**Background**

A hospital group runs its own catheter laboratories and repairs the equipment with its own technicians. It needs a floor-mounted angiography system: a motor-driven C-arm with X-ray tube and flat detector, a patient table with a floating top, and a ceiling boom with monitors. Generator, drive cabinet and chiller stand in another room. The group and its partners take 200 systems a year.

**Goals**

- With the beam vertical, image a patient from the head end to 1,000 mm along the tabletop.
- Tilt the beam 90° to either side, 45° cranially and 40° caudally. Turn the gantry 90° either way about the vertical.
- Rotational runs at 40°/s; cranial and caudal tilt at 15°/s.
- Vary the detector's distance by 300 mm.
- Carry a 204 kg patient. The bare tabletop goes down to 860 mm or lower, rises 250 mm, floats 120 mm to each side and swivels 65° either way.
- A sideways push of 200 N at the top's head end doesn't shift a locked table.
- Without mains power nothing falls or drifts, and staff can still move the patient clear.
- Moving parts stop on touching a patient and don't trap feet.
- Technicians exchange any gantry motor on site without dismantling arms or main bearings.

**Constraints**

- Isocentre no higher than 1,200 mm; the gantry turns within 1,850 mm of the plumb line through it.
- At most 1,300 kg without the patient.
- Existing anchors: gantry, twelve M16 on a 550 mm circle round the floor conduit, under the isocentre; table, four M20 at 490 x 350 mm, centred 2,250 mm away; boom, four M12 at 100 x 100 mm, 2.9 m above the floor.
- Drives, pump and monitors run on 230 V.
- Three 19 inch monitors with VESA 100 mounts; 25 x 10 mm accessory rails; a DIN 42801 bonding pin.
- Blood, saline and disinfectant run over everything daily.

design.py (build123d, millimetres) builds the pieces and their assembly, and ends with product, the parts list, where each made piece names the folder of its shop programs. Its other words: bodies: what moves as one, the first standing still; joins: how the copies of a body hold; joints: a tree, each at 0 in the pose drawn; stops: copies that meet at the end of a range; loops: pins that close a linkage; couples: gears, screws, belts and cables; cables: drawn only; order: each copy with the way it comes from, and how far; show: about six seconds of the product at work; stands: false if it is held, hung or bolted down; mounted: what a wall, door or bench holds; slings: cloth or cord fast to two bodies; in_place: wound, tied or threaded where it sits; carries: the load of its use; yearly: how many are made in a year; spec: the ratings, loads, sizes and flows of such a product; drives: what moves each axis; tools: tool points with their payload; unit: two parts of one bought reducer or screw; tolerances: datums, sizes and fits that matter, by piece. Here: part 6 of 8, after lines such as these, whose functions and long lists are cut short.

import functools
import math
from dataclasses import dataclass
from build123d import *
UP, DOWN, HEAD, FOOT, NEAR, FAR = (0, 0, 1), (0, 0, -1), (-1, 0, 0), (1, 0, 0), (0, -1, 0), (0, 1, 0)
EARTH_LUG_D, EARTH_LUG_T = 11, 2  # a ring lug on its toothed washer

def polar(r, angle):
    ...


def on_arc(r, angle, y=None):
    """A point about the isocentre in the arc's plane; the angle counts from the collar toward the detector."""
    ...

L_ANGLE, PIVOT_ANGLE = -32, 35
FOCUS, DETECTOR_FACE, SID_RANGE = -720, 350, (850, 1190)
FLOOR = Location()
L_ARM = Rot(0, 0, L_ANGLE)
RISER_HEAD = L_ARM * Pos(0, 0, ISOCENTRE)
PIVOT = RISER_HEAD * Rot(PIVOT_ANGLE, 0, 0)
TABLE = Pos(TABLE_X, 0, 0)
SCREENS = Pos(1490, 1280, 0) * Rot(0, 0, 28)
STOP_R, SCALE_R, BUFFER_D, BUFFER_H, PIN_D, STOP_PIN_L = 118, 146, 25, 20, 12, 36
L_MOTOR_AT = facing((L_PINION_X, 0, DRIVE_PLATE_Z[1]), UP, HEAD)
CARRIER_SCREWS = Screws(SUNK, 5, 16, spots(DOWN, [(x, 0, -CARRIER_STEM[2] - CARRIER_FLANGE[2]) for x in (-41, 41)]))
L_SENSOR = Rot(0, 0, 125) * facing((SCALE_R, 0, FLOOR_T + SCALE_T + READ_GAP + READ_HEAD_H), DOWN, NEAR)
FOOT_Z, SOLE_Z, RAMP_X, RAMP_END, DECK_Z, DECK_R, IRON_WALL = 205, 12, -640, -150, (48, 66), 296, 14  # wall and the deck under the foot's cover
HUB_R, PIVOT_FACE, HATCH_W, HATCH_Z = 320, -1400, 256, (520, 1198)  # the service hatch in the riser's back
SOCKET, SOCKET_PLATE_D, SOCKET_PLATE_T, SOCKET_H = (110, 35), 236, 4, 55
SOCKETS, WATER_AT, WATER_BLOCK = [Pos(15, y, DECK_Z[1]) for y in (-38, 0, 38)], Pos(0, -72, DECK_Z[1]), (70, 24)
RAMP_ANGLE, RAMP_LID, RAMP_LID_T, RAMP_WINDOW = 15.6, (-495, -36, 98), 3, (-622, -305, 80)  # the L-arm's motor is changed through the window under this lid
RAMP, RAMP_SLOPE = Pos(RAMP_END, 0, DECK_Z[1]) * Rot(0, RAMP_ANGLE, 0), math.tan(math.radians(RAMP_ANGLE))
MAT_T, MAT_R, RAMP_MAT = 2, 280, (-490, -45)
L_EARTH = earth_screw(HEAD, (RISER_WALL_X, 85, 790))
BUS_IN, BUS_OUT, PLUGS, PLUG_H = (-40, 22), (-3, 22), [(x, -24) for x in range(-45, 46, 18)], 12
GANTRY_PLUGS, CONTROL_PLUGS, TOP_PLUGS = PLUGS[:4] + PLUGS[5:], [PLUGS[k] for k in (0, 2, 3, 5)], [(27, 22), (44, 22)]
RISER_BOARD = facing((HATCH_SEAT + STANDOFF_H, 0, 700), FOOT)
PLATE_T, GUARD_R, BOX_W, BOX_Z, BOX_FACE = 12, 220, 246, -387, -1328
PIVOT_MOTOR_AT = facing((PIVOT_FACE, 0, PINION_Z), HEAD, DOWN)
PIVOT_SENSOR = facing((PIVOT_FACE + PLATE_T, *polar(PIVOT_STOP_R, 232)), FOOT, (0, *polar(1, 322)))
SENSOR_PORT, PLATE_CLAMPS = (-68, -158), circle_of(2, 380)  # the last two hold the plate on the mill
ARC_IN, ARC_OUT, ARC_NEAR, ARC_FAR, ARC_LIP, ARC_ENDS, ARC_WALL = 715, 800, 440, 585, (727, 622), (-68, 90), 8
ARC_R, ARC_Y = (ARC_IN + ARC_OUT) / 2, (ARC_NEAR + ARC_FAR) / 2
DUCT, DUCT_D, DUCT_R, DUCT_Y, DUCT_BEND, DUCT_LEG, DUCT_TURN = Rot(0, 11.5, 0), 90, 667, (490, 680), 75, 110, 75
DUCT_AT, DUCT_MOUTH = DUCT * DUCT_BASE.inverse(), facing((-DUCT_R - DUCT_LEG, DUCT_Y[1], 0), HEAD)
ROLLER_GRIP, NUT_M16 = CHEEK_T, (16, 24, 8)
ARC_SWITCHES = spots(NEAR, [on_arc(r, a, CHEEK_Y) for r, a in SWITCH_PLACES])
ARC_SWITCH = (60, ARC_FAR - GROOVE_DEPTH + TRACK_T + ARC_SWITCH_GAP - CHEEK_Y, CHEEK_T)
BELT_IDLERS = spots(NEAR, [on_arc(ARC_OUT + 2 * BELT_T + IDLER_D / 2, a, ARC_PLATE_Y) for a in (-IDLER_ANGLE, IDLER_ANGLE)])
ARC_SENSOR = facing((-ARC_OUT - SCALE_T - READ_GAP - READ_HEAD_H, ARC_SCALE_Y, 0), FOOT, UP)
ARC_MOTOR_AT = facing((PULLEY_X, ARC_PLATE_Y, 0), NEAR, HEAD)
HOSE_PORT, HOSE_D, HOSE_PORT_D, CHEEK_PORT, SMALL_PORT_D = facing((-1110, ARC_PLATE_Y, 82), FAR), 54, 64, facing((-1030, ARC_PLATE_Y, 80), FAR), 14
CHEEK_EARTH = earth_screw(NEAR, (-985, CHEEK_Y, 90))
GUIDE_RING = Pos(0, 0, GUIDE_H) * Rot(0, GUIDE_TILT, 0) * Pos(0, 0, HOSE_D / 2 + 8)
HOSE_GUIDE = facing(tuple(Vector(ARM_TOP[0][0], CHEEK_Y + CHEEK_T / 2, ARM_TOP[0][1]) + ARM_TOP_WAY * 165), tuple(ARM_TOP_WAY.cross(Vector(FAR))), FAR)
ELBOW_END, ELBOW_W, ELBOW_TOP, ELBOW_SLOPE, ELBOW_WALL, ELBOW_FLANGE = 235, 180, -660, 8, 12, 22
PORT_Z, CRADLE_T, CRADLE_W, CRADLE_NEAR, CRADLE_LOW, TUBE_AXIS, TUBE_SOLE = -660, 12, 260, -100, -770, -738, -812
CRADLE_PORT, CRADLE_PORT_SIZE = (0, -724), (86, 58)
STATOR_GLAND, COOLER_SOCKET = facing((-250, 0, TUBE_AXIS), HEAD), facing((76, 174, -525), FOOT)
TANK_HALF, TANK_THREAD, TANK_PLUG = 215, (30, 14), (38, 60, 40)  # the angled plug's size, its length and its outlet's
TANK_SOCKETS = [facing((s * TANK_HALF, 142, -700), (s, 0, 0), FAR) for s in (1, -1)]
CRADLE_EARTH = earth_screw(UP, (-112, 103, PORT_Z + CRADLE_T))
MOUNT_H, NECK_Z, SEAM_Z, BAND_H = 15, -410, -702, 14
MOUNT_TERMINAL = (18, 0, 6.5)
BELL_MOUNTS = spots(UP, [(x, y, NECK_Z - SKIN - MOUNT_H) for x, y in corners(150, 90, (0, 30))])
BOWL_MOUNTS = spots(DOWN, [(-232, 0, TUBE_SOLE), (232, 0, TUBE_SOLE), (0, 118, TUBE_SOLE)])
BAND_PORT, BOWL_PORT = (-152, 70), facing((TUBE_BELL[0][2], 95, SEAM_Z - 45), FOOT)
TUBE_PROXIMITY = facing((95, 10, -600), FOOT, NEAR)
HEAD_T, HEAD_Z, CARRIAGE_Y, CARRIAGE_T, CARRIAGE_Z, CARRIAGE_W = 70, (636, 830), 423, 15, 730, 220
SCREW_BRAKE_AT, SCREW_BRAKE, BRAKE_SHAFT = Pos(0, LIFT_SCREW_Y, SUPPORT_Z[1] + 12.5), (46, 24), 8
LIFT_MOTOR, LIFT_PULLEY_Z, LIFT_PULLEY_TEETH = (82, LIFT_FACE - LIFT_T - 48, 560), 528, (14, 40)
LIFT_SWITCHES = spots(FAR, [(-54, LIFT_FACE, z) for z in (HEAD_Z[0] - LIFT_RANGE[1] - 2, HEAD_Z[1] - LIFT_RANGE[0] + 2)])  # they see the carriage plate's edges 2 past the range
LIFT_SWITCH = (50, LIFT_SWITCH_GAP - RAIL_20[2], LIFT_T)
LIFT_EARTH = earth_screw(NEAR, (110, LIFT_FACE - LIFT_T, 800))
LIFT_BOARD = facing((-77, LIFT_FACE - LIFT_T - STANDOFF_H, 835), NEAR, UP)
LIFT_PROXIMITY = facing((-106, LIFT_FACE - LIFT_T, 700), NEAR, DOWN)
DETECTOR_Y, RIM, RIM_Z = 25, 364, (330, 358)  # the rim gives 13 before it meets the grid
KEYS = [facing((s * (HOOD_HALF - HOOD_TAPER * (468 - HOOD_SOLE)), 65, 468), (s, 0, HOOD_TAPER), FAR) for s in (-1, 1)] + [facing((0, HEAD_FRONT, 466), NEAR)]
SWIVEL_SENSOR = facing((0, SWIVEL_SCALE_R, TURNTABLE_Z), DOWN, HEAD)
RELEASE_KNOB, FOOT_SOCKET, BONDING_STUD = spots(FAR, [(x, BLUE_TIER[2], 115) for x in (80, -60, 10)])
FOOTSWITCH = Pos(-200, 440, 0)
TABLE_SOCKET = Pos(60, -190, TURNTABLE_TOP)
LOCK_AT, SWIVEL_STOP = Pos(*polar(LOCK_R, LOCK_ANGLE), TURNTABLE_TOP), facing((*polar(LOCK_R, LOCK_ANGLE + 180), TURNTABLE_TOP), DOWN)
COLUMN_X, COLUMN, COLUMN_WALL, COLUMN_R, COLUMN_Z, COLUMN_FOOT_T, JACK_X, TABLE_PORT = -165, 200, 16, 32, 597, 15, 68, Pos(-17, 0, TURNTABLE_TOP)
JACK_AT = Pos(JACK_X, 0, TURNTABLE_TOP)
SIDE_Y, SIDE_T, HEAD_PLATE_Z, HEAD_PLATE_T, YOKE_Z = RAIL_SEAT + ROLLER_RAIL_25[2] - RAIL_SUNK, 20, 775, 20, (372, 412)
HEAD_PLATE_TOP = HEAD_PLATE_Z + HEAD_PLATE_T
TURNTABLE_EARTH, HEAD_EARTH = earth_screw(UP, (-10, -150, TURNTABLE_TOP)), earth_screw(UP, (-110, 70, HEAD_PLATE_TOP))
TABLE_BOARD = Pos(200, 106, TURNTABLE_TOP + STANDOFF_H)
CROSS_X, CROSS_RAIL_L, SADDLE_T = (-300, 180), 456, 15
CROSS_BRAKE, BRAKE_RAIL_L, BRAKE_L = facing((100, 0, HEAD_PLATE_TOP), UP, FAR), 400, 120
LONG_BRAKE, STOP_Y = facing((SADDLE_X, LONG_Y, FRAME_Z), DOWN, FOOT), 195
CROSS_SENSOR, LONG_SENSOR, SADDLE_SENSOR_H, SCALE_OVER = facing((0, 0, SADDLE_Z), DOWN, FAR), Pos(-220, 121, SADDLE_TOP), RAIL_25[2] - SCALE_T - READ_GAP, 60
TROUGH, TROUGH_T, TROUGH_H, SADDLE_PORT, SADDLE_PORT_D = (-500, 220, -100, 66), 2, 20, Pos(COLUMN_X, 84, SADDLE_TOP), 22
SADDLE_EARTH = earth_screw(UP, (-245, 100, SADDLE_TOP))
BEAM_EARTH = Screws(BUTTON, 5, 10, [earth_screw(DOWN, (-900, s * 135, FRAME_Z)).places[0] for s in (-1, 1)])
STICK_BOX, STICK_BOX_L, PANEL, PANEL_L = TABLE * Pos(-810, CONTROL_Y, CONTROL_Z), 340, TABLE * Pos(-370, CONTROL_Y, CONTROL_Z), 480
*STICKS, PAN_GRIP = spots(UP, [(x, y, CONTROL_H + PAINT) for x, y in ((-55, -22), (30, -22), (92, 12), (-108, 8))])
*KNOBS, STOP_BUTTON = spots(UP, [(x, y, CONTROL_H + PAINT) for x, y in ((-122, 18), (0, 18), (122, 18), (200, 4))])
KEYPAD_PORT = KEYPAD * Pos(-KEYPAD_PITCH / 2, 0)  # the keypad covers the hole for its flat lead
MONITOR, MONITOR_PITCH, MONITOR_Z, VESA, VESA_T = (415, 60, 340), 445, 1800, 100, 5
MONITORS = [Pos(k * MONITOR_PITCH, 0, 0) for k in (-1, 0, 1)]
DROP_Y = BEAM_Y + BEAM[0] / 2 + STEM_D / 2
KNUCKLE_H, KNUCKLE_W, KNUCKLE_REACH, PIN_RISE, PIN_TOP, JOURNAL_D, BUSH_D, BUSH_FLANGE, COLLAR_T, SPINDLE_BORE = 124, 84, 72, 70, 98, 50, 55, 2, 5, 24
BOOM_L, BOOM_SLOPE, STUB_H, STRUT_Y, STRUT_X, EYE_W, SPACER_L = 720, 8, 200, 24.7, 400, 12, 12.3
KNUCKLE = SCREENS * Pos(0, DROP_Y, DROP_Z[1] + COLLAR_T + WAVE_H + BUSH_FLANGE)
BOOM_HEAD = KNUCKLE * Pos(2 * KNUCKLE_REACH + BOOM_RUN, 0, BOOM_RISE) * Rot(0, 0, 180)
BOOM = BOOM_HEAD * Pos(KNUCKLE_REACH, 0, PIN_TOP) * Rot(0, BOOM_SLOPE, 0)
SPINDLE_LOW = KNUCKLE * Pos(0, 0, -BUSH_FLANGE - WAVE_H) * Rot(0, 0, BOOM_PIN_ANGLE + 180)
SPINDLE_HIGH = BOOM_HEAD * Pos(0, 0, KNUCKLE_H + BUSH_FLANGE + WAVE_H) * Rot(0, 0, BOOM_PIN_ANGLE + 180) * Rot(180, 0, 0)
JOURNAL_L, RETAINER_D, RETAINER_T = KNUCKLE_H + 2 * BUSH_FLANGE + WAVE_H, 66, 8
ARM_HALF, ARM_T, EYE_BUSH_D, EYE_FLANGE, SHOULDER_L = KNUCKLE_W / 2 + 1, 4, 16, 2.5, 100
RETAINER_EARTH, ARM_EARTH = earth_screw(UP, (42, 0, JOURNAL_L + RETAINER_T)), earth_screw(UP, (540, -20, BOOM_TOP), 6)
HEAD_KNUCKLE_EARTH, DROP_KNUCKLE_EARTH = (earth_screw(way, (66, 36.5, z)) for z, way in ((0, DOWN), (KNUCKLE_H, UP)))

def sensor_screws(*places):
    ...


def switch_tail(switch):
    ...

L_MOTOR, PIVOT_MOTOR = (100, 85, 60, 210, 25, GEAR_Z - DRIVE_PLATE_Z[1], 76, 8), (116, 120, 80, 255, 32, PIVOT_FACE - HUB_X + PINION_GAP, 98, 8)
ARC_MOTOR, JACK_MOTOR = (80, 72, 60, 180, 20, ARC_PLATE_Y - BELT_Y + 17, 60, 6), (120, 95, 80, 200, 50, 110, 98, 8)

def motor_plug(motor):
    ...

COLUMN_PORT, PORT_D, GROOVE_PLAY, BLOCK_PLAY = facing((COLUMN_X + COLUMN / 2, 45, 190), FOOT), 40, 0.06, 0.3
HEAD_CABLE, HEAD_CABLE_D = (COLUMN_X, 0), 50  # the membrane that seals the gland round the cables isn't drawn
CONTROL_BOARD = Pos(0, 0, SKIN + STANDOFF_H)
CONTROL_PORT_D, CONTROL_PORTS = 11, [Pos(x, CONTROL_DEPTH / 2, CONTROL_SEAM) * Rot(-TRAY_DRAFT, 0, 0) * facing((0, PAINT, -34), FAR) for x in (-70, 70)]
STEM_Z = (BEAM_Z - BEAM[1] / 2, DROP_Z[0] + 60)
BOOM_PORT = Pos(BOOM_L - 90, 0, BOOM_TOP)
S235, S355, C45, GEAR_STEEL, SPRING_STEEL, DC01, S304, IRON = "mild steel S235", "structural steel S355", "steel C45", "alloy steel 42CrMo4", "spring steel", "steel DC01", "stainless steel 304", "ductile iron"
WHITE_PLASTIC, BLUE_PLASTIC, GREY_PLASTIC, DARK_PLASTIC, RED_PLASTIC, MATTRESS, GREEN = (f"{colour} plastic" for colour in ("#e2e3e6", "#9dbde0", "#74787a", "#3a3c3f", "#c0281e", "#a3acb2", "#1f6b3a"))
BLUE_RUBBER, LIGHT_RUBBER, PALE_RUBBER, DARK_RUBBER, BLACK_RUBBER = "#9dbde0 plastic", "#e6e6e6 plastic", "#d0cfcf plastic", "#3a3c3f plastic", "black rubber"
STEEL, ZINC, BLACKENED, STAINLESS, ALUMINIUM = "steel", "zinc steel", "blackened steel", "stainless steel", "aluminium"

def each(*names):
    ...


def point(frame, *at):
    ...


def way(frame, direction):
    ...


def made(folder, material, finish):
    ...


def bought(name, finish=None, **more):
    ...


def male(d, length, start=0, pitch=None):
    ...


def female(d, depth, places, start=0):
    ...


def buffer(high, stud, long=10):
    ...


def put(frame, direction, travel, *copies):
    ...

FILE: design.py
def put_along(frame, places, travel, name, first=1):
    """Puts each copy in along its own axis, from the number given; those that share an axis go in one step."""
    steps = {}
    for copy, place in zip(each(name)[first - 1:], places):
        steps.setdefault(tuple(round(v, 5) for v in way(frame * place, UP)), []).append(copy)
    return [{"put": copies, "from": list(direction), "travel": travel} for direction, copies in steps.items()]


def drive_in(frame, screws, name, travel=0, first=1):
    return put_along(frame, screws.places, travel or screws.length + 15, name, first)


def hang_head(frame, name, k, screw):
    """A read head is screwed to the k-th carrier on the bench, and both go in from above."""
    steps = [put(frame, DOWN, 40, f"Head carrier-{k}"), put(frame, UP, 30, f"{name} encoder head-1"), *drive_in(frame, sensor_screws(FLOOR), "Sensor screw", first=screw)]
    return [{"group": f"{name} head", "steps": steps}, put(frame, DOWN, 70, f"@{name} head"), *drive_in(frame, CARRIER_SCREWS, "Carrier screw", first=2 * k - 1)]


def hinge(name, on, moves, frame, at, axis, span=None, **more):
    return {"name": name, "type": "hinge", "on": on, "moves": moves, "at": point(frame, *at), "axis": way(frame, axis), **({"range": list(span)} if span else {}), **more}


def slide(name, on, moves, frame, at, axis, span, **more):
    return {**hinge(name, on, moves, frame, at, axis, span, **more), "type": "slide"}


def run(body, frame, *points):
    """A stretch of a cable's route that one body holds."""
    return [(body, (frame * Pos(p)).position) for p in points]


def headings(route):
    legs = [b - a for (_, a), (_, b) in zip(route, route[1:])]
    return [(a + b).normalized() for a, b in zip(legs[:1] + legs, legs + legs[-1:])]


def beside(route, u, v):
    """The route of one cable of a bundle, which lies at (u, v) from the bundle's middle."""
    across, moved_route = Vector(0.1, 0, 1), []
    for (body, at), heading in zip(route, headings(route)):
        across = (across - heading * across.dot(heading)).normalized()
        moved_route.append((body, at + across * u + heading.cross(across) * v))
    return moved_route


def plug_in(motor, along):
    x, y, z = motor_plug(motor)
    return (x + along, y + 36, z), (x, y, z)


def cable(d, finish, *runs):
    route = [stop for stretch in runs for stop in stretch]
    return {"d": d, "finish": finish, "through": [[body, list(at), list(heading)] for (body, at), heading in zip(route, headings(route))]}


BUFFER = buffer(BUFFER_H, 10)
MOUNT = bought("rubber bobbin 20 x 15, M5 stud and thread", BLACK_RUBBER, material="rubber NBR", threads=male(5, 8) + female(5, 8, [Pos(0, 0, MOUNT_H)]))
SENSING_MOUNT = MOUNT | {"bought": "rubber cover mount 20 x 15 with break contact 24 V, M5 stud and thread"}
TAPE = bought("self-adhesive magnetic scale tape 10 x 2, absolute code, straight", DARK_PLASTIC)
SWITCH_MAT = bought("foil switching mat 2 thick, cut to shape, four-wire, 24 V, trips at 150 N", DARK_PLASTIC, material="PET")
READ_HEAD = bought("absolute magnetic encoder read head with two Hall limit sensors, 24 V", DARK_PLASTIC, grams=40)
ROLLER = bought("combined track roller bearing 40 mm on an eccentric sleeve, with side roller, M16 stud and locating pin", STEEL, threads=male(16, ROLLER_GRIP + 10, ROLLER_GRIP - 3, 1.5))
BUSH = bought("flanged plain bearing bush 50 x 55 x 32", "bronze", material="phosphor bronze")
EYE_BUSH = bought("flanged self-lubricating plain bearing bush 12 x 16 x 7", "bronze", material="phosphor bronze")
SHOULDER_SCREW = bought("shoulder screw ISO 7379, 12 x 100, M10", BLACKENED, material="hardened steel", threads=male(10, SHOULDER_L + 16, SHOULDER_L))
WAVE_WASHER = bought("wave spring washer 51 x 64 x 0.6, 250 N at a height of 2", STEEL, material="spring steel", flexible=True)
BELLOWS = bought("flat pleated way cover 72 wide, 370 long when open, PU-coated fabric", LIGHT_RUBBER, material="fabric")
GASKET = bought("self-adhesive closed-cell foam strip 3 x 3", LIGHT_RUBBER, material="foam EPDM")
EARTH_LUG = bought("crimped earth ring lug M5 on a toothed lock washer DIN 6798", ZINC)
PANEL_THREAD = male(16, 26, pitch=1)
TRAY_STUD = bought("self-adhesive round bumper 12 x 2.5", PALE_RUBBER, material="TPU")
TANK_PLUG_THREAD = [{"male": False, "d": TANK_THREAD[0], "pitch": 1.5, "from": [0, 0, 0], "to": [0, 0, TANK_THREAD[1] + 1]}]
PROXIMITY_UNIT = bought("capacitive proximity unit, three electrodes, 150 mm range, RS-485 and two safety outputs, 24 V", DARK_PLASTIC, grams=45)

# What moves as one, with the number of copies of each piece
BODIES = {
    "floor": {
        "Floor plate": 1, "Slewing ring gear": 1, "Slewing gear screw": 12, "L-arm buffer": 2, "L-arm scale": 1, "Swivel bearing outer": 1, "Table base": 1, "Index sector": 1,
        "Index sector screw": 4, "Plinth post": 4, "Plinth": 1, "Plinth screw": 4, "Swivel bearing screw": 12, "Ceiling flange": 1, "Ceiling stub": 1, "Stub spindle": 1,
        "Stub retainer": 1, "Retainer screw": 4, "Stub grommet": 1, "Levelling screw": 6, "Swivel scale": 1, "Index bush": 11, "Footswitch": 1, "Boom wave washer": 1,
        "Boom earth lug": 1, "Boom earth screw": 1,
    },
    "l-arm": {
        "Slewing ring hub": 1, "L-arm": 1, "L-arm stop pin": 1, "L-arm encoder head": 1, "Sensor screw": 4, "Drive plate": 1, "Idler stud": 1, "Drive plate screw": 6,
        "Idler bearing inner": 1, "Idler washer": 1, "Idler screw": 1, "Slewing hub screw": 10, "L-arm gearmotor": 1, "L-arm gearmotor screw": 4, "Socket plate": 1,
        "Floor socket": 3, "Floor socket screw": 14, "Socket plate screw": 4, "Ramp lid": 1, "Foot cover": 1, "Foot cover screw": 2, "Ramp screw": 4, "Pivot plate": 1,
        "Pivot plate screw": 2, "Pivot buffer": 2, "Pivot encoder head": 1, "Pivot bearing outer": 1, "Pivot bearing screw": 12, "Pivot guard": 1, "Pivot guard screw": 3,
        "Pinion box post": 2, "Pinion box": 1, "Pinion box screw": 2, "Pivot gearmotor": 1, "Pivot gearmotor screw": 4, "Earth lug": 1, "Earth screw": 1,
        "Harness tie post": 2, "Riser hatch": 1, "Riser board post": 4, "Gantry board": 1, "Board screw": 4, "Riser cap mount": 3, "Riser hatch screw": 6, "Riser cap": 1,
        "Riser cap screw": 3, "Pivot plate dowel": 2, "Deck mat": 1, "Ramp mat": 1, "Foot cover seal": 1, "Water coupling": 1, "Head carrier": 1, "Carrier screw": 2,
    },
    "l idler": {
        "Idler gear": 1, "Idler bearing outer": 1,
    },
    "l pinion": {
        "L-arm gearmotor shaft": 1, "L-arm pinion": 1, "L-arm pinion washer": 1, "L-arm pinion screw": 1,
    },
    "offset arm": {
        "Pivot bearing inner": 1, "Pivot wheel": 1, "Pivot stop pin": 1, "Pivot scale": 1, "Offset arm": 1, "Offset arm screw": 12, "Near track roller": 4, "Roller nut": 8,
        "Roller pocket plug": 2, "Cheek dowel": 2, "Collar cheek": 1, "Far track roller": 4, "Arc limit switch": 2, "Earth lug": 1, "Earth screw": 1, "Cheek hose fitting": 1,
        "Cheek grommet": 1, "Cheek screw": 8, "Arc drive plate": 1, "Arc gearmotor": 1, "Arc gearmotor screw": 4, "Belt idler post": 2, "Belt idler post screw": 2,
        "Belt idler axle": 2, "Arc drive belt": 2, "Arc drive plate screw": 4, "Hose guide": 1, "Groove guard": 4, "Groove guard screw": 8, "Shoe post": 1,
        "Shoe post screw": 2, "Belt shoe": 1, "Belt shoe screw": 2, "Arc encoder head": 1, "Sensor screw": 2,
    },
    "pivot pinion": {
        "Pivot gearmotor shaft": 1, "Pivot pinion": 1, "Pivot pinion washer": 1, "Pivot pinion screw": 1,
    },
    "arc": {
        "C-arc": 1, "Side track": 2, "Outer track": 2, "Inner track": 2, "Arc buffer": 4, "Arc belt": 1, "Belt clamp": 2, "Belt clamp screw": 4, "Arc grommet": 1,
        "Cable duct": 1, "Cable duct screw": 4, "Duct hose fitting": 1, "Tube elbow": 1, "Tube elbow screw": 4, "Elbow lid": 1, "Elbow lid screw": 3, "Tube cradle": 1,
        "Tube cradle screw": 4, "Earth lug": 1, "Earth screw": 1, "X-ray tube": 1, "X-ray tube screw": 6, "High-voltage tank": 1, "Tank screw": 4, "Heat exchanger": 1,
        "Heat exchanger screw": 2, "Collimator": 1, "Collimator screw": 4, "Tube bell mount": 4, "Tube bowl mount": 3, "Tube bell cover": 1, "Tube bell screw": 4,
        "Tube contact band": 1, "Collimator cap": 1, "Collimator cap plug": 4, "Tube bowl cover": 1, "Tube bowl screw": 3, "Arc head": 1, "Arc head screw": 4,
        "Trim weight": 2, "End weight": 1, "Trim weight screw": 2, "Arc cap": 1, "Arc cap screw": 2, "Arc bumper": 1, "Lift rail block": 4, "Lift ball nut": 1, "Nut block": 1,
        "Lift nut screw": 4, "Lift carriage plate": 1, "Lift block screw": 16, "Nut block screw": 2, "Lift carriage screw": 4, "Outer track pin": 4, "Inner track pin": 4,
        "Arc end dowel": 4, "Arc scale": 1, "Tank power plug": 1, "Tank control plug": 1, "Cradle port liner": 1, "Proximity unit": 1, "Sensor screw": 2,
    },
    "arc pulley": {
        "Arc gearmotor shaft": 1, "Arc pulley": 1, "Arc pulley set screw": 1,
    },
    "lift": {
        "Lift plate": 1, "Lift rail": 2, "Lift rail screw": 10, "Lift limit switch": 2, "Earth lug": 1, "Earth screw": 1, "Lift screw support": 1, "Lift screw end support": 1,
        "Lift support screw": 4, "Lift motor bracket": 1, "Lift bracket screw": 2, "Lift motor": 1, "Lift motor screw": 4, "Lift belt": 1, "Board post": 4, "Lift board": 1,
        "Board screw": 4, "Hood back post": 4, "Hood back": 1, "Hood back screw": 4, "Hood bumper": 1, "Flat detector": 1, "Detector skirt": 1, "Skirt gasket": 1,
        "Detector tray": 1, "Detector screw": 4, "Detector contact strip": 1, "Detector rim": 1, "Cable box post": 2, "Cable box": 1, "Cable box screw": 2,
        "Detector tray screw": 6, "Lift hood": 1, "Hood block": 6, "Hood rim": 1, "Detector key": 3, "Hood screw": 6, "Lift screw brake": 1, "Lift brake screw": 2,
        "Lower bellows": 1, "Upper bellows": 1, "Proximity unit": 1, "Sensor screw": 2, "Detector side edge": 1, "Hood sole": 1, "Hood sole screw": 2,
    },
    "lift screw": {
        "Lift ball screw": 1, "Lift screw pulley": 1, "Lift screw set screw": 1, "Lift screw brake hub": 1,
    },
    "lift rotor": {
        "Lift motor rotor": 1, "Lift motor pulley": 1, "Lift motor set screw": 1,
    },
    "column": {
        "Turntable": 1, "Swivel stop pin": 1, "Swivel bearing inner": 1, "Turntable screw": 12, "Swivel lock": 1, "Turntable grommet": 1, "Earth lug": 1, "Earth screw": 1,
        "Table gearmotor": 1, "Table gearmotor screw": 4, "Column foot": 1, "Column": 1, "Column grommet": 1, "Column rail": 4, "Column rail screw": 64, "Column screw": 6,
        "Board post": 4, "Table board": 1, "Board screw": 4, "Blue cover near": 1, "Blue cover joiner": 2, "Blue seam screw": 4, "Blue cover far": 1, "Blue cover screw": 8,
        "Swivel encoder head": 1, "Sensor screw": 2, "Table socket": 1, "Table socket screw": 2, "Lock release knob": 1, "Footswitch socket": 1, "Far cover nut": 3,
        "Head carrier": 1, "Carrier screw": 2, "Bonding stud": 1, "Table prop": 1, "Table prop nut": 1,
    },
    "lock bolt": {
        "Swivel lock bolt": 1,
    },
    "jack screw": {
        "Table gearmotor hub": 1, "Table ball screw": 1, "Table screw set screw": 1,
    },
    "carriage": {
        "Column rail block": 8, "Table ball nut": 1, "Yoke": 1, "Table nut screw": 4, "Side plate near": 1, "Side plate far": 1, "Column block screw": 32, "Yoke screw": 4,
        "Head plate": 1, "Deck post": 4, "Cover deck": 1, "Cover deck screw": 4, "Head plate screw": 8, "Earth lug": 1, "Earth screw": 1, "Cross rail": 2,
        "Cross rail screw": 12, "Cross buffer": 2, "Grey cover near": 1, "Grey cover joiner": 2, "Grey seam screw": 4, "Grey cover far": 1, "Grey cover screw": 8,
        "Top cover near": 1, "Top cover far": 1, "Top cover screw": 8, "Yoke shim": 1, "Deck kerb": 1, "Head plate gland": 1, "Cross brake rail": 1, "Cross scale": 1,
        "Pedestal lip": 1,
    },
    "saddle": {
        "Cross rail block": 4, "Saddle": 1, "Cross stop pin": 1, "Long rail block": 4, "Long block screw": 20, "Cross block screw": 20, "Cross brake": 1, "Long brake": 1,
        "Long stop pin": 2, "Saddle encoder head": 2, "Sensor screw": 4, "Saddle grommet": 1, "Chain trough": 1, "Chain trough screw": 4, "Earth lug": 1, "Earth screw": 1,
    },
    "top": {
        "Frame beam near": 1, "Frame end bar": 1, "Frame beam far": 1, "Long rail": 2, "Long rail screw": 32, "Tabletop": 1, "Tabletop screw": 8, "Frame head bar": 1,
        "End bar screw": 4, "Long buffer": 4, "Side rail post": 6, "Side rail": 2, "Side rail screw": 8, "Mattress": 1, "Panel tray": 1, "Panel grommet": 1,
        "Control board post": 8, "Control board nut": 8, "Panel board": 1, "Board screw": 8, "Panel gasket": 1, "Panel lid": 1, "Panel boss": 4, "Collimator stick": 3,
        "Emergency stop button": 1, "Panel nut": 4, "Panel keypad": 1, "Panel clamp": 2, "Control lid screw": 8, "Control clamp screw": 4, "Stick box tray": 1,
        "Stick box grommet": 2, "Stick box board": 1, "Stick box gasket": 1, "Stick box lid": 1, "Stick box boss": 4, "Joystick": 3, "Pan grip": 1, "Joystick nut": 4,
        "Guard hoop": 2, "Front guard": 1, "Guard top nut": 6, "Guard nut": 6, "Stick box clamp": 2, "Long scale": 1, "Chain post": 1, "Rail outrigger": 2,
        "Outrigger screw": 2, "Short rail post": 4, "Rail tip screw": 2, "Earth lug": 4, "Earth screw": 4, "Tray stud": 4,
    },
    "boom head": {
        "Boom head": 1, "Boom head bush": 2, "Boom stop pin": 1, "Link spacer": 2, "Boom head link pin": 1, "Boom head pin": 1, "Boom pin set screw": 1, "Boom pin nut": 1,
        "Boom earth lug": 1, "Boom earth screw": 1,
    },
    "boom link": {
        "Boom link": 1,
    },
    "strut near": {
        "Gas spring near": 1,
    },
    "strut rod near": {
        "Gas spring rod near": 1,
    },
    "strut far": {
        "Gas spring far": 1,
    },
    "strut rod far": {
        "Gas spring rod far": 1,
    },
    "knuckle": {
        "Drop knuckle": 1, "Knuckle bush": 2, "Monitor stop pin": 1, "Knuckle spacer": 2, "Knuckle outer spacer": 2, "Knuckle link pin": 1, "Knuckle pin": 1,
        "Boom pin set screw": 1, "Boom pin nut": 1, "Boom earth lug": 1, "Boom earth screw": 1,
    },
    "boom arm": {
        "Boom arm near": 1, "Boom arm far": 1, "Boom arm grommet": 1, "Gas spring collar": 4, "Gas spring pin": 1, "Gas spring collar screw": 4, "Eye bush": 4,
        "Boom earth lug": 1, "Boom arm earth screw": 1, "Boom lift stop pin": 1,
    },
    "monitors": {
        "Monitor beam": 1, "Monitor plate": 3, "Monitor handle": 1, "Monitor stem": 1, "Drop tube": 1, "Drop spindle": 1, "Handle plug": 2, "Stem plug": 1, "Drop retainer": 1,
        "Retainer screw": 4, "Drop grommet": 1, "Monitor": 3, "Monitor screen": 3, "Monitor screw": 12, "Boom wave washer": 1, "Boom earth lug": 1, "Boom earth screw": 1,
    },
}
COUNT = {name: sum(pieces.get(name, 0) for pieces in BODIES.values()) for pieces in BODIES.values() for name in pieces} | {"Belt idler": len(BELT_IDLERS)}
ISO, UPRIGHT, SIDES = (0, 0, 0), {"pivot": -PIVOT_ANGLE}, ("near", "far")

# Electrics
#   230 V, 3-phase, from five servo drives of 3 A (pivot 5 A), 9 A peak (15 A): one 12 mm hybrid cable of 4 x 1 mm2 to each motor, with its 24 V brake and its encoder
#     The arc's read head has a 4 mm cable of its own to the arc's drive, which stops if head and motor disagree
#   Floor sockets: one for the four motors; one for inverter, starter, pump and earth; one for bus, umbilical, tank control and safety loops. All water goes through the coupling block
#   24 V 5 A with the RS-485 bus to the gantry board (fuse 3 A: L-arm and pivot encoders, arc limit switches, collimator) and on to the lift board (fuse 1 A: limit switches, keys, the screw's brake and its encoder)
#   24 V 5 A, which a battery in the cabinet keeps up and the stop button doesn't cut, with the RS-485 bus to the table board (fuse 3 A: swivel, cross and long encoders, the lock's switch, and a MOSFET each for the lock and the two brakes, which hold without power),
#     and on to the stick box board (sticks, pan grip) and the panel board (sticks, keypad), each with a fuse of 0.5 A
#   The stop button's two break contacts, in the table's bus cable, go to the cabinet's safety relay, which cuts the drives and lets the brakes fall in
#   The guards go to the drives' safe-motion inputs, and leave the power on:
#     the two proximity units (24 V 0.1 A each) limit the gantry to 5 degrees a second within 100 mm of a body; pivot and arc brake from full speed in 40 mm, and from 5 degrees a second in 4
#     the contact loops (the detector's strip and side edge, in the gantry's bus cable; the tube covers' seven mounts and band, in a cable of their own) stop all axes, and then allow only the way back, at 2 degrees a second while the stick is held
#     the foot's two mats, in a 4 mm cable to the signal socket, stop the L-arm and bar every move that would bring elbow, arc or tube within 120 mm of the foot's cover
#   The footswitch's two pedals go through the table socket to the generator
#   Inverter output, 560 V, 180 A for pulses of 0.1 s and 6 A in the mean: an 18 mm cable of 2 x 10 mm2 to the tank, whose two plugs sit in the tube
#   Tank control: a 9 mm cable with three cores of 1 mm2 for the two filaments' transformers (150 V 1.5 A), and three screened pairs for the kV divider, the mA shunt and the oil's pressure switch
#   The anode's starter, 400 V, 10 A for a run-up of 1 s: a 10 mm cable to the tube's stator and its thermal switch
#   230 V 0.6 A to the heat exchanger's pump, in one cable with its flow and temperature switches; these and the thermal switch lie in the generator's interlock
#   Detector umbilical with 24 V, fibre and two water tubes; two water hoses to the heat exchanger
#   230 V 0.25 A, earth and a video fibre to each monitor
#   Earth, 6 mm2: to a screw of its own on L-arm, collar, tube cradle, lift plate, turntable, head plate, saddle, both beams, both side rails and each link of the boom; the rails' fuses and the residual-current breaker are in the cabinet
#   The cable ties aren't drawn, and the energy chain under the tabletop is drawn as a sleeve
POWER, SIGNAL, EARTH, WATER, HOSE = "#e8741c plastic", "#6f7275 plastic", "#8fb832 plastic", "#2f6fb5 plastic", "#e6e6e6 plastic"
MOTOR_CABLE = 12


def trunk(y, count=11, layer=0, start=None):
    """From a floor socket along the foot, past the L-arm's motor and up the riser, in the lane at y; the thin cables lie in a second layer. The start is its y and z on the sockets' faces."""
    wide, (y0, z0) = y + math.copysign(62, y), start or (y, 38)
    face = SOCKETS[0].position.X - SOCKET[0] / 2 if abs(y0) < 60 else -WATER_BLOCK[0] / 2
    lane = run("l-arm", L_ARM, (-105, y, 44), (-165, y, 54.5), (-205, y, 63.5), (-290, y, 73), (-375, y, 90), (-490, wide, 100), (-700, wide, 100), (-1330, wide, 110), (-1545, wide, 340), (-1555, wide, 520), (-1555, wide, 880))
    return (run("l-arm", L_ARM, (face, y0, z0)) + beside(lane, 11.5 * layer, 0))[:count + 1]


THROUGH_PIVOT = run("l-arm", RISER_HEAD, (-1500, 0, -25), (-1410, 0, 0)) + run("offset arm", PIVOT, (-1290, 10, 0), (-1205, 140, 20))
# The hose is 1980 long, with bends of three diameters: the ends of the arc's range take 1900
HOSE_LOOP = (run("offset arm", PIVOT * HOSE_PORT, (0, 0, 0), (0, 0, 20)) + run("offset arm", PIVOT, (-1110, 750, 132), (-1111, 800, 252), (-1111, 745, 375)) + run("offset arm", PIVOT * HOSE_GUIDE * GUIDE_RING, (0, 0, 0))
             + run("offset arm", PIVOT, (-1118, 437, 475), (-1070, 307, 615), (-960, 340, 760), (-835, 490, 772), (-705, 653, 585)) + run("arc", PIVOT * DUCT_AT * DUCT_MOUTH, (0, 0, 110), (0, 0, 0)))
THROUGH_DUCT = run("arc", PIVOT * DUCT_AT, (-DUCT_R - DUCT_BEND, DUCT_Y[1], 0), (-DUCT_R, DUCT_Y[1] - DUCT_BEND, 0)) + run("arc", PIVOT * DUCT, (4 - DUCT_R, ARC_Y + 45, 0), (-DUCT_R - 18, ARC_Y + 4, 0), (-ARC_IN - 11, ARC_Y, 0))
TO_ARC = THROUGH_PIVOT + run("offset arm", PIVOT, (-1140, 400, 75)) + run("offset arm", PIVOT * HOSE_PORT, (0, 0, -70)) + HOSE_LOOP + THROUGH_DUCT
TO_TUBE = TO_ARC + run("arc", PIVOT, *[on_arc(ARC_R, a, ARC_Y) for a in (7.5, -5, -20, -35, -50, -62, -70)], (-120, 480, -718), (-15, 370, -724), (0, ELBOW_END + 20, CRADLE_PORT[1]), (0, ELBOW_END - 5, CRADLE_PORT[1]))
TO_LIFT = TO_ARC + run("arc", PIVOT, *[on_arc(ARC_R, a, ARC_Y) for a in (15.5, 25, 40, 55, 70, 82, 89.5)], (39, 504, 762), (44, 470, 766), (44, CARRIAGE_Y - CARRIAGE_T, 766), (44, 350, 766))
# A coil in the column follows the table's lift, a loop under the saddle the crosswise travel, and the energy chain the lengthwise travel
COIL = [(COLUMN_X + x, y) for x, y in (polar(60, 100 + 90 * k) for k in range(12))]
UP_COLUMN = (run("column", TABLE, (30, 70, 176), tuple(COLUMN_PORT.position), *[(*p, 200 + 32 * k) for k, p in enumerate(COIL[:8])])
             + run("carriage", TABLE, *[(*p, 620 + 34 * k) for k, p in enumerate(COIL[8:])], (*HEAD_CABLE, HEAD_PLATE_Z - 5), (*HEAD_CABLE, HEAD_PLATE_TOP + 2)))
TO_SADDLE = UP_COLUMN + run("carriage", TABLE, (-150, -18, 816), (-115, -75, 816), (-160, -135, 814)) + run("saddle", TABLE, (-235, -105, 814), (-240, 0, 816), (-205, 68, 816))
OVER_SADDLE = TO_SADDLE + run("saddle", TABLE * SADDLE_PORT, (-8, -3, -SADDLE_T - 7), (0, 0, -SADDLE_T + 4), (0, 0, 3))
CHAIN = run("saddle", TABLE, (-470, 48, 855.5), (-245, 48, 855.5), (-20, 48, 855.5)) + run("top", TABLE, (45, -16, 855.5), (-20, -80, 855.5), (-240, -80, 855.5))
UNDER_TOP = run("saddle", TABLE, (-200, 84, 857), (-470, 84, 857), (-518, 68, 856)) + CHAIN + run("top", TABLE, (-275, -80, 862), (-330, -80, 890), (-820, -80, 892), (-880, -130, 850), (-880, -228, 837), (-876, -266, 842))
# The monitors' cables have a slack loop at each end of the boom's arm
TO_MONITORS = (run("floor", SPINDLE_HIGH, *[(0, 0, z) for z in (-COLLAR_T - STUB_H - 12, -30, JOURNAL_L + RETAINER_T + 8)]) + run("boom head", BOOM_HEAD, (15, 8, -52), (75, 24, -58))
               + run("boom arm", BOOM, (120, 24, -95), (260, 24, -68), (450, 22, -42)) + run("boom arm", BOOM * BOOM_PORT, (-40, 4, -50), (-2, 0, -12), (2, 0, 14), (35, 0, 44))
               + run("knuckle", KNUCKLE, (90, 0, KNUCKLE_H + 68), (22, 0, KNUCKLE_H + 55)) + run("monitors", SPINDLE_LOW, (0, 0, JOURNAL_L + RETAINER_T + 8), (0, 0, -30))
               + run("monitors", SCREENS * Pos(0, DROP_Y), (0, 0, STEM_Z[0] + 40), (0, 0, STEM_Z[0] - 12)))
# The electrodes' leads: to hood, skirt and rim, and to the tube's bell, cap and bowl
COVER_LEADS = {
    "lift": [(-9, [(-135, 335, 640), (-168, 325, 630)]), (0, [(-100, 335, 640), (-68, 290, 480), (-64, 270, 425), (-45, 215, 408), (-45, 186, 406), (-32, 182, 407), (-20, 188.5, 408)]), (9, [(-92, 335, 640), (-60, 294, 480), (-56, 272, 425), (-46, 215, 397), (-45, 186, 397), (-30, 186, 368), (0, 196, 361), (8, 203.5, 357)])],
    "arc": [(-9, [(120, -90, -600), (100, -168, -600)]), (0, [(108, -50, -560), (60, -72, -440), (20, -66, -420), (0, -48, -412), (0, -52, -398), (0, -82, -390)]), (9, [(125, -75, -615), (145, -115, -670), (130, -174, -712)])],
}
BOOM_EARTH_ROUTE = beside(TO_MONITORS, *polar(7.6, 60))


def forked(route, u, v, shift):
    """One cable of the harness: it lies at (u, v) in the hose, and moves over by the shift where the harness forks in the arc."""
    return beside(route, u, v)[:len(TO_ARC)] + beside(route, u + shift, v)[len(TO_ARC):]


def to_tube(u, v):
    return forked(TO_TUBE, u, v, 3)


def to_lift(u, v):
    return forked(TO_LIFT, u, v, -10)


def up_table(route, k):
    """One of the six cables that go up the column."""
    return beside(route, *polar(5.5, 60 * k))


def to_earth(body, frame, screw, *lead, k=0):
    """The end of an earth wire, which comes to its lug past these points about the screw."""
    return run(body, frame * screw.places[k], *lead, tuple(Vector(*lead[-1][:2]).normalized() * EARTH_LUG_D / 2))


def to_mount(mount):
    x, y, z = MOUNT_TERMINAL
    return run("arc", PIVOT * mount, (x + 10, y, z), MOUNT_TERMINAL)


def to_tank(s):
    """Out of the cradle's port toward one end of the tank, and round into its angled plug."""
    way_round = [(s * x, y, z) for x, y, z in ((30, 212, -724), (85, 200, -724), (150, 212, -718), (205, 226, -708), (242, 210, -702))]
    return run("arc", PIVOT, *way_round) + run("arc", PIVOT * TANK_SOCKETS[s < 0], (TANK_PLUG[2], 0, TANK_PLUG[1] - 22))


def to_cover(body, unit, y, *more):
    """An electrode's lead, from a proximity unit to the conductive paint inside a cover."""
    return cable(3, SIGNAL, run(body, PIVOT * unit, (24, y, 8), (38, y, 10)), run(body, PIVOT, *more))


def from_board(body, board, plug, rise, lean=(0, 0)):
    return run(body, board, (*plug, PLUG_H), (plug[0] + lean[0], plug[1] + lean[1], rise))


def from_gantry_board(plug, *more):
    return from_board("l-arm", L_ARM * RISER_BOARD, plug, 36, (0, math.copysign(20, more[0][2] - 700))) + run("l-arm", L_ARM, *more)


def from_lift_board(plug, *more):
    return from_board("lift", PIVOT * LIFT_BOARD, plug, 48, (math.copysign(20, more[0][2] - 835 - plug[0]), 0)) + run("lift", PIVOT, *more)


def from_table_board(plug, lean=(-25, 0)):
    return from_board("column", TABLE * TABLE_BOARD, plug, 60, lean)


def from_table_socket(y, z, *more):
    return run("column", TABLE * TABLE_SOCKET, (35, y, z), (70, y, z)) + run("column", TABLE, *more)


def from_control_board(box, plug, port):
    """Out of a control's tray, through one of its ports."""
    x = CONTROL_PORTS[port].position.X
    return from_board("top", box * CONTROL_BOARD, plug, 28, (math.copysign(14, x), 6)) + run("top", box * CONTROL_PORTS[port], (0, 0, -28), (0, 0, 0), (0, 0, 10)) + run("top", box, (x, 95, 2))


CABLES = [
    # Gantry
    cable(MOTOR_CABLE, POWER, trunk(-40, 7, start=(-46, 36)), run("l-arm", L_ARM * L_MOTOR_AT, *plug_in(L_MOTOR, -12))),
    cable(MOTOR_CABLE, POWER, trunk(-27, 10, start=(-46, 21)), run("l-arm", RISER_HEAD * PIVOT_MOTOR_AT, *plug_in(PIVOT_MOTOR, 12))),
    cable(MOTOR_CABLE, POWER, trunk(-1, start=(-30, 21)), beside(THROUGH_PIVOT, -32, 0), run("offset arm", PIVOT, (-1160, 400, -60), (-1115, 500, -105)), run("offset arm", PIVOT * ARC_MOTOR_AT, *plug_in(ARC_MOTOR, 0))),
    cable(MOTOR_CABLE, POWER, trunk(-14, start=(-30, 36)), to_lift(15, 6), run("lift", PIVOT, (52, 300, 800), (58, 290, 900), (78, 268, 935), (95, 250, 880), (85, 238, 720), (82, 245, 685), (82, LIFT_MOTOR[1] - 40, LIFT_MOTOR[2] + 112))),
    cable(14, SIGNAL, trunk(13, start=(8, 30)), to_lift(11, -7), run("lift", PIVOT, (34, 296, 800), (28, 282, 885), (-12, 270, 935), (-52, 256, 880), (-45, 262, 620), (-50, 288, 470), (-50, 262, 412), (-50, 205, 402), (-50, 175, 402))),
    cable(18, POWER, trunk(30, start=(38, 26)), to_tube(-12, -5)[:-2], run("arc", PIVOT, (3, 262, -726)), to_tank(1)),
    cable(9, SIGNAL, trunk(-18, layer=1, start=(-10, 48)), to_tube(6, -15)[:-1], to_tank(-1)),
    cable(10, POWER, trunk(42, layer=1, start=(47, 48)), to_tube(3, 3), run("arc", PIVOT, (-45, 200, -730), (-190, 200, -740), (-262, 150, -742), (-315, 60, -740)), run("arc", PIVOT * STATOR_GLAND, (0, 0, 52), (0, 0, 18))),
    cable(8, POWER, trunk(29, layer=1, start=(34, 50)), to_tube(-2, -14), run("arc", PIVOT, (50, 200, -738), (150, 205, -715), (172, 198, -620), (135, 178, -535)), run("arc", PIVOT * COOLER_SOCKET, (0, 0, 12))),
    *[cable(10, WATER, trunk(lane, layer=1, start=(-68, z)), to_tube(*place), run("arc", PIVOT, *[(s * x, y, z) for x, y, z in ((50, 198, -716), (140, 200, -700), (158, 192, -625), (125, 172, -577), (88, 170, -573))])) for lane, z, place, s in ((-40, 52, (-8, 13), 1), (-29, 38, (2, 13), -1))],
    cable(6, SIGNAL, trunk(13, 10, 1, (10, 46)), from_gantry_board(BUS_IN, (-1570, 30, 620))[::-1]),
    cable(4, SIGNAL, from_gantry_board(GANTRY_PLUGS[4], (-1570, 106, 500)), trunk(44, 9)[:1:-1], run("l-arm", L_ARM, (-140, 42, 46), (-128, 44, 32), (-118, 78, 28)), run("l-arm", L_ARM * L_SENSOR, (-22, 0, 10))),
    cable(4, SIGNAL, from_gantry_board(GANTRY_PLUGS[0], (-1540, -70, 860)), run("l-arm", RISER_HEAD, *[(x, *SENSOR_PORT) for x in (-1450, PIVOT_FACE + PLATE_T - 2)]), run("l-arm", RISER_HEAD * PIVOT_SENSOR, (22, 0, 12))),
    *[cable(4, SIGNAL, from_gantry_board(plug, (-1575, plug[0], 950)), beside(THROUGH_PIVOT, 26, s * 2.5), run("offset arm", PIVOT, (-1090, 420, 70), *[tuple((CHEEK_PORT * Pos(0, -s * 2.2, z)).position) for z in (-70, 4)], (-1000, 644, 80 + s * 45)), run("offset arm", PIVOT * switch, (-34, 0, -54), (-12, 0, -52), switch_tail(ARC_SWITCH)))
      for plug, s, switch in zip(GANTRY_PLUGS[1:3], (-1, 1), ARC_SWITCHES)],
    cable(6, SIGNAL, from_gantry_board(GANTRY_PLUGS[3], (-1575, 20, 950)), to_tube(-5, 5), run("arc", PIVOT, (-40, 203, -712), (-140, 205, -700), (-178, 203, -655), (-185, 120, -610), (-140, 50, -565), (-95, 40, -560))),
    # The tube covers' contact loop, through the proximity unit, from mount to mount and on to the band
    cable(6, SIGNAL, trunk(5, layer=1, start=(2, 50)), to_tube(-17, 9), run("arc", PIVOT, (40, 200, -706), (125, 198, -695), (146, 195, -652), (150, 150, -630), (125, 75, -602)), run("arc", PIVOT * TUBE_PROXIMITY, (-24, -6, 9))),
    cable(4, SIGNAL, run("arc", PIVOT * TUBE_PROXIMITY, (-24, 6, 9)), run("arc", PIVOT, (130, 80, -596), (160, 155, -630), (158, 192, -655), (148, 194, -700), (60, 192, -760), (-190, 198, -770), (-245, 150, -792), (-268, 60, -812)), to_mount(BOWL_MOUNTS[0])),
    cable(4, SIGNAL, to_mount(BOWL_MOUNTS[0])[::-1], run("arc", PIVOT, (-250, 40, -818), (-120, 105, -818)), to_mount(BOWL_MOUNTS[2])),
    cable(4, SIGNAL, to_mount(BOWL_MOUNTS[2])[::-1], run("arc", PIVOT, (-20, 88, -819), (150, 55, -818)), to_mount(BOWL_MOUNTS[1])),
    cable(4, SIGNAL, to_mount(BOWL_MOUNTS[1])[::-1], run("arc", PIVOT, (200, -30, -814), (255, -68, -785), (270, -70, -720), (235, -65, -640), (150, -45, -540), (118, -25, -445)), to_mount(BELL_MOUNTS[2])),
    cable(4, SIGNAL, to_mount(BELL_MOUNTS[2])[::-1], run("arc", PIVOT, (115, 30, -421)), to_mount(BELL_MOUNTS[3])),
    cable(4, SIGNAL, to_mount(BELL_MOUNTS[3])[::-1], run("arc", PIVOT, (95, 98, -421), (-20, 92, -421)), to_mount(BELL_MOUNTS[1])),
    cable(4, SIGNAL, to_mount(BELL_MOUNTS[1])[::-1], run("arc", PIVOT, (-55, 52, -421), (-55, 8, -421)), to_mount(BELL_MOUNTS[0])),
    cable(4, SIGNAL, to_mount(BELL_MOUNTS[0])[::-1], run("arc", PIVOT, (-58, -38, -421), (-105, -25, -425), (-140, 50, -445), (*BAND_PORT, NECK_Z - 20), (*BAND_PORT, NECK_Z))),
    *[cable(12, BLACK_RUBBER, run("arc", PIVOT, *[(s * x, y, z) for x, y, z in ((76, 130, -530), (140, 118, -550), (190, 30, -615), (190, 0, TUBE_AXIS + 65))])) for s in (-1, 1)],
    cable(6, SIGNAL, from_gantry_board(BUS_OUT, (-1575, 45, 950)), to_lift(1, -6), run("lift", PIVOT, (20, 290, 760), (-40, 290, 790), (-95, 335, 765)), run("lift", PIVOT * LIFT_PROXIMITY, (-24, 6, 9))),
    cable(6, SIGNAL, from_lift_board(BUS_IN, (-112, 305, 750), (-113, 345, 748)), run("lift", PIVOT * LIFT_PROXIMITY, (-24, -6, 9))),
    *[to_cover("lift", LIFT_PROXIMITY, y, *route) for y, route in COVER_LEADS["lift"]],
    *[to_cover("arc", TUBE_PROXIMITY, y, *route) for y, route in COVER_LEADS["arc"]],
    cable(4, SIGNAL, trunk(-4, layer=1, start=(-4, 40)), beside(THROUGH_PIVOT, -22, 16), run("offset arm", PIVOT, (-1090, 400, 20), (-975, 470, 72), (-945, 548, 76), (-895, 568, 62), (-866, 572, 42), (-830, 567, 30)), run("offset arm", PIVOT * ARC_SENSOR, (22, 0, 8))),
    cable(4, SIGNAL, run("l-arm", L_ARM, (SOCKETS[1].position.X - SOCKET[0] / 2, -10, 57), (-80, -14, 59), (-160, -16, 64), (-155, -16, 67), (RAMP_END + 15, -16, DECK_Z[1] + 1))),
    cable(2, SIGNAL, run("l-arm", L_ARM, (RAMP_END + 15, 20, DECK_Z[1] + 1), (-160, 20, 69)), run("l-arm", L_ARM * RAMP, (-30, 20, RAMP_LID_T), (RAMP_MAT[1], 20, RAMP_LID_T + 1))),
    *[cable(4, WATER, run("l-arm", L_ARM, (-WATER_BLOCK[0] / 2, -74, z), (-62, -58, z - 3), (-82, -25, z - 2), (-100, 7, z + 20))) for z in (24, 18)],  # the umbilical's two water tubes leave it here
    *[cable(4, SIGNAL, from_lift_board(plug, (-60, 310, switch.position.Z + (835 - switch.position.Z) / 8)), run("lift", PIVOT * switch, (0, math.copysign(12, switch.position.Z - 835), -36), switch_tail(LIFT_SWITCH))) for plug, switch in zip(PLUGS[::5], LIFT_SWITCHES)],
    *[cable(4, SIGNAL, from_lift_board(plug, (-90, 305, 980), (-55, 330, 1022 + z)), run("lift", PIVOT * SCREW_BRAKE_AT, (-SCREW_BRAKE[0] / 2, 0, z))) for plug, z in zip(TOP_PLUGS, (8, 17))],
    *[cable(3, SIGNAL, from_lift_board(plug, (x, 262, 620), (key.position.X * 0.8, key.position.Y + 90, 550)), run("lift", PIVOT * key, (0, 0, -16), (0, 0, 0))) for plug, x, key in zip(PLUGS[1:4], (-100, -80, -90), KEYS)],
    cable(3, SIGNAL, from_lift_board(PLUGS[4], (-70, 280, 600), (-62, 282, 450), (-59, 240, 406), (-59, 202, 402), (-59, 186, 400), (-60, 181, 385), (-60, 185, RIM_Z[1]))),
    cable(3, SIGNAL, run("lift", PIVOT, (-40, 185, DETECTOR_FACE), (-40, 178, 343), (-40, 165, 342))),
    cable(HOSE_D, HOSE, HOSE_LOOP),  # the corrugated hose round the harness
    cable(4, EARTH, trunk(21, 10, 1, (25, 44)), to_earth("l-arm", L_ARM, L_EARTH, (0, 110, 70), (0, 25, 8))),
    cable(4, EARTH, to_earth("l-arm", L_ARM, L_EARTH, (15, -160, 85), (0, -25, 8))[::-1], beside(THROUGH_PIVOT, 0, 26), run("offset arm", PIVOT, (-1090, 400, 50)), to_earth("offset arm", PIVOT, CHEEK_EARTH, (-45, 0, 70), (-20, 0, 12))),
    cable(4, EARTH, to_earth("offset arm", PIVOT, CHEEK_EARTH, (-85, 0, 100), (-20, 6, 12))[::-1], to_tube(-13, 7)[5:], run("arc", PIVOT, (-40, 205, -706), (-135, 206, -690), (-160, 200, -650)), to_earth("arc", PIVOT, CRADLE_EARTH, (-30, 30, 18), (-18, 4, 5))),
    cable(4, EARTH, to_earth("offset arm", PIVOT, CHEEK_EARTH, (-85, -8, 105), (-20, -6, 12))[::-1], to_lift(9, 12)[5:], run("lift", PIVOT, (72, 305, 800), (80, 298, 900), (108, 300, 920)), to_earth("lift", PIVOT, LIFT_EARTH, (2, 60, 30), (0, 22, 6))),
    # Table
    cable(MOTOR_CABLE, POWER, from_table_socket(-8, 32, (205, -160, 135), (240, -70, 185), (248, 30, 192)), run("column", TABLE * JACK_AT, *plug_in(JACK_MOTOR, -12))),
    cable(6, SIGNAL, from_table_socket(4, 36, (195, -150, 140), (222, -70, 185), (215, 60, 190)), from_table_board(BUS_IN, (15, -15))[::-1]),
    cable(4, EARTH, from_table_socket(14, 18, (125, -155, 88), (60, -150, 90)), to_earth("column", TABLE, TURNTABLE_EARTH, (20, 0, 6))),
    cable(4, EARTH, to_earth("column", TABLE, TURNTABLE_EARTH, (0, 70, 25), (5, 20, 6))[::-1], run("column", TABLE, (-35, -30, 130), (-30, 35, 170)), up_table(UP_COLUMN, 0)[1:], to_earth("carriage", TABLE, HEAD_EARTH, (-42, -50, 16), (-12, -16, 6))),
    cable(4, EARTH, to_earth("carriage", TABLE, HEAD_EARTH, (-22, -55, 14), (-5, -18, 6))[::-1], up_table(OVER_SADDLE, 0)[len(UP_COLUMN):], to_earth("saddle", TABLE, SADDLE_EARTH, (55, -8, 12), (20, -3, 4))),
    cable(4, EARTH, to_earth("saddle", TABLE, SADDLE_EARTH, (-20, -5, 4))[::-1], beside(UNDER_TOP, 0, 5)[1:-4], to_earth("top", TABLE, BEAM_EARTH, (-45, 40, 6), (-16, 12, 4))),
    cable(4, EARTH, to_earth("top", TABLE, BEAM_EARTH, (0, 60, 8), (0, 20, 4))[::-1], to_earth("top", TABLE, BEAM_EARTH, (0, -60, 8), (0, -20, 4), k=1)),
    *[cable(4, EARTH, to_earth("top", TABLE, BEAM_EARTH, (16, 0, 8), k=k)[::-1], run("top", TABLE, (-924, s * 145, 846), (-940, s * 160, 839), (-962, s * 190, 846), (-980, s * 224, 856), (-985, s * 233, 866.5))) for k, s in enumerate((-1, 1))],
    cable(4, EARTH, to_earth("column", TABLE, TURNTABLE_EARTH, (-12, 60, 14), (-6, 20, 5))[::-1], run("column", TABLE, (-42, -20, 92), (-40, 50, 96), (-10, 140, 108)), run("column", TABLE * BONDING_STUD, (0, 0, -50), (0, 0, -26))),
    cable(5, SIGNAL, from_table_socket(12, 30, (128, -160, 98), (20, -130, 92), (-4, -60, 92), (-4, 60, 92), (-15, 150, 94)), run("column", TABLE * FOOT_SOCKET, (0, 0, -50), (0, 0, -26))),
    cable(6, BLACK_RUBBER, run("column", TABLE * FOOT_SOCKET, (0, 0, 44), (0, 0, 70)), run("floor", TABLE, (-70, 345, 40), (-60, 400, 4), (-20, 470, 3), (-60, 560, 3), (-170, 570, 3)), run("floor", TABLE * FOOTSWITCH, (0, 75, 6))),
    cable(4, SIGNAL, from_table_board(PLUGS[3]), run("column", TABLE, (190, 40, 180), (195, -60, 178)), run("column", TABLE * LOCK_AT, (42, 0, 55), (20, 0, 45))),
    cable(4, SIGNAL, from_table_board(TOP_PLUGS[1], (-10, -20)), run("column", TABLE, (202, 40, 180), (205, -60, 176)), run("column", TABLE * LOCK_AT, (48, 0, 42), (20, 0, 30))),
    cable(5, BLACK_RUBBER, run("column", TABLE * RELEASE_KNOB, (0, 0, -26), (0, 0, -45)), run("column", TABLE, (160, 168, 160), (178, 80, 205), (168, -40, 215)), run("column", TABLE * LOCK_AT, (2, 6, 118), (0, 0, 70))),  # the Bowden cable
    cable(4, SIGNAL, from_table_board(PLUGS[0]), run("column", TABLE, (60, 80, 140), (-15, 60, 130)), run("column", TABLE * TABLE_PORT, (-5, 12, 25), (-5, 10, -22)), run("column", TABLE * SWIVEL_SENSOR, (40, -50, 10), (42, -12, 9), (22, 0, 8))),
    cable(5, SIGNAL, from_table_board(PLUGS[4]), up_table(TO_SADDLE, 1), run("saddle", TABLE, (-130, 62, 825), (-30, 40, 825)), run("saddle", TABLE * CROSS_BRAKE, (25, 74, 22))),
    cable(4, SIGNAL, from_table_board(PLUGS[1]), up_table(TO_SADDLE, 2), run("saddle", TABLE, (-130, 68, 825), (-30, 55, 825)), run("saddle", TABLE * CROSS_SENSOR, (38, 0, 9), (22, 0, 10))),
    cable(5, SIGNAL, from_table_board(PLUGS[5]), up_table(OVER_SADDLE, 3), run("saddle", TABLE, (-150, 94, 862)), run("saddle", TABLE * LONG_BRAKE, (-BRAKE_L / 2, 50, 22))),
    cable(4, SIGNAL, from_table_board(PLUGS[2]), up_table(OVER_SADDLE, 4), run("saddle", TABLE * LONG_SENSOR, (48, -15, 18), (22, 0, 16))),
    cable(6, SIGNAL, from_table_board(BUS_OUT, (-25, -20)), up_table(OVER_SADDLE, 5), UNDER_TOP, from_control_board(STICK_BOX, BUS_IN, 0)[::-1]),
    cable(14, BLACK_RUBBER, CHAIN),
    cable(6, SIGNAL, from_control_board(STICK_BOX, BUS_OUT, 1), run("top", STICK_BOX, (72, 116, -6), (112, 132, -4)), run("top", PANEL, (-180, 132, -4), (-112, 132, -4), (-72, 116, -6)), from_control_board(PANEL, BUS_IN, 0)[::-1]),
    *[cable(4, SIGNAL, run("top", box, tuple((place * Pos(0, 0, -26)).position), (0.8 * place.position.X + 0.2 * plug[0], place.position.Y / 2 - 12, 48)), run("top", box * CONTROL_BOARD, (*plug, PLUG_H)))
      for box, places in ((STICK_BOX, (PAN_GRIP, *STICKS)), (PANEL, (*KNOBS, STOP_BUTTON))) for place, plug in zip(places, CONTROL_PLUGS)],
    cable(1, SIGNAL, run("top", PANEL * KEYPAD_PORT, (0, 0, 0), (0, 2, -25)), run("top", PANEL * CONTROL_BOARD, (*PLUGS[1], PLUG_H))),
    # Boom
    *[cable(8, BLACK_RUBBER, beside(TO_MONITORS, *polar(4.7, 120 * k)), run("monitors", SCREENS, (0.12 * m.position.X, DROP_Y - 10, 1705), (0.85 * m.position.X, 92, 1690), (m.position.X, MONITOR[1], 1690))) for k, m in enumerate(MONITORS)],
    cable(4, EARTH, BOOM_EARTH_ROUTE[:3], to_earth("floor", SPINDLE_HIGH, RETAINER_EARTH, (-25, 0, 24), (-12, 0, 7))),
    cable(4, EARTH, to_earth("floor", SPINDLE_HIGH, RETAINER_EARTH, (16, 22, 35), (5, 12, 7))[::-1], run("boom head", BOOM_HEAD, (-15, 35, -90), (45, 42, -70)), to_earth("boom head", BOOM_HEAD, HEAD_KNUCKLE_EARTH, (14, 0, 24), (11, -2, 6))),
    cable(4, EARTH, to_earth("boom head", BOOM_HEAD, HEAD_KNUCKLE_EARTH, (-24, -6, 22), (-11, -3, 6))[::-1], BOOM_EARTH_ROUTE[5:11], to_earth("boom arm", BOOM, ARM_EARTH, (65, 14, 32), (20, 3, 8))),
    cable(4, EARTH, to_earth("boom arm", BOOM, ARM_EARTH, (90, -8, 45), (18, -6, 8))[::-1], to_earth("knuckle", KNUCKLE, DROP_KNUCKLE_EARTH, (45, -8, 58), (14, 0, 28), (10, 0, 6))),
    cable(4, EARTH, to_earth("knuckle", KNUCKLE, DROP_KNUCKLE_EARTH, (-14, 6, 40), (-10, 2, 7))[::-1], run("knuckle", KNUCKLE, (5, 45, KNUCKLE_H + 65)), to_earth("monitors", SPINDLE_LOW, RETAINER_EARTH, (14, -12, 45), (10, -5, 7))),
]

product = {
    "name": "Floor-mounted angiography C-arm robot with patient table and monitor boom",
    "yearly": 200,
    "pieces": {
        "Floor plate": made("floor_plate", S235, ZINC),
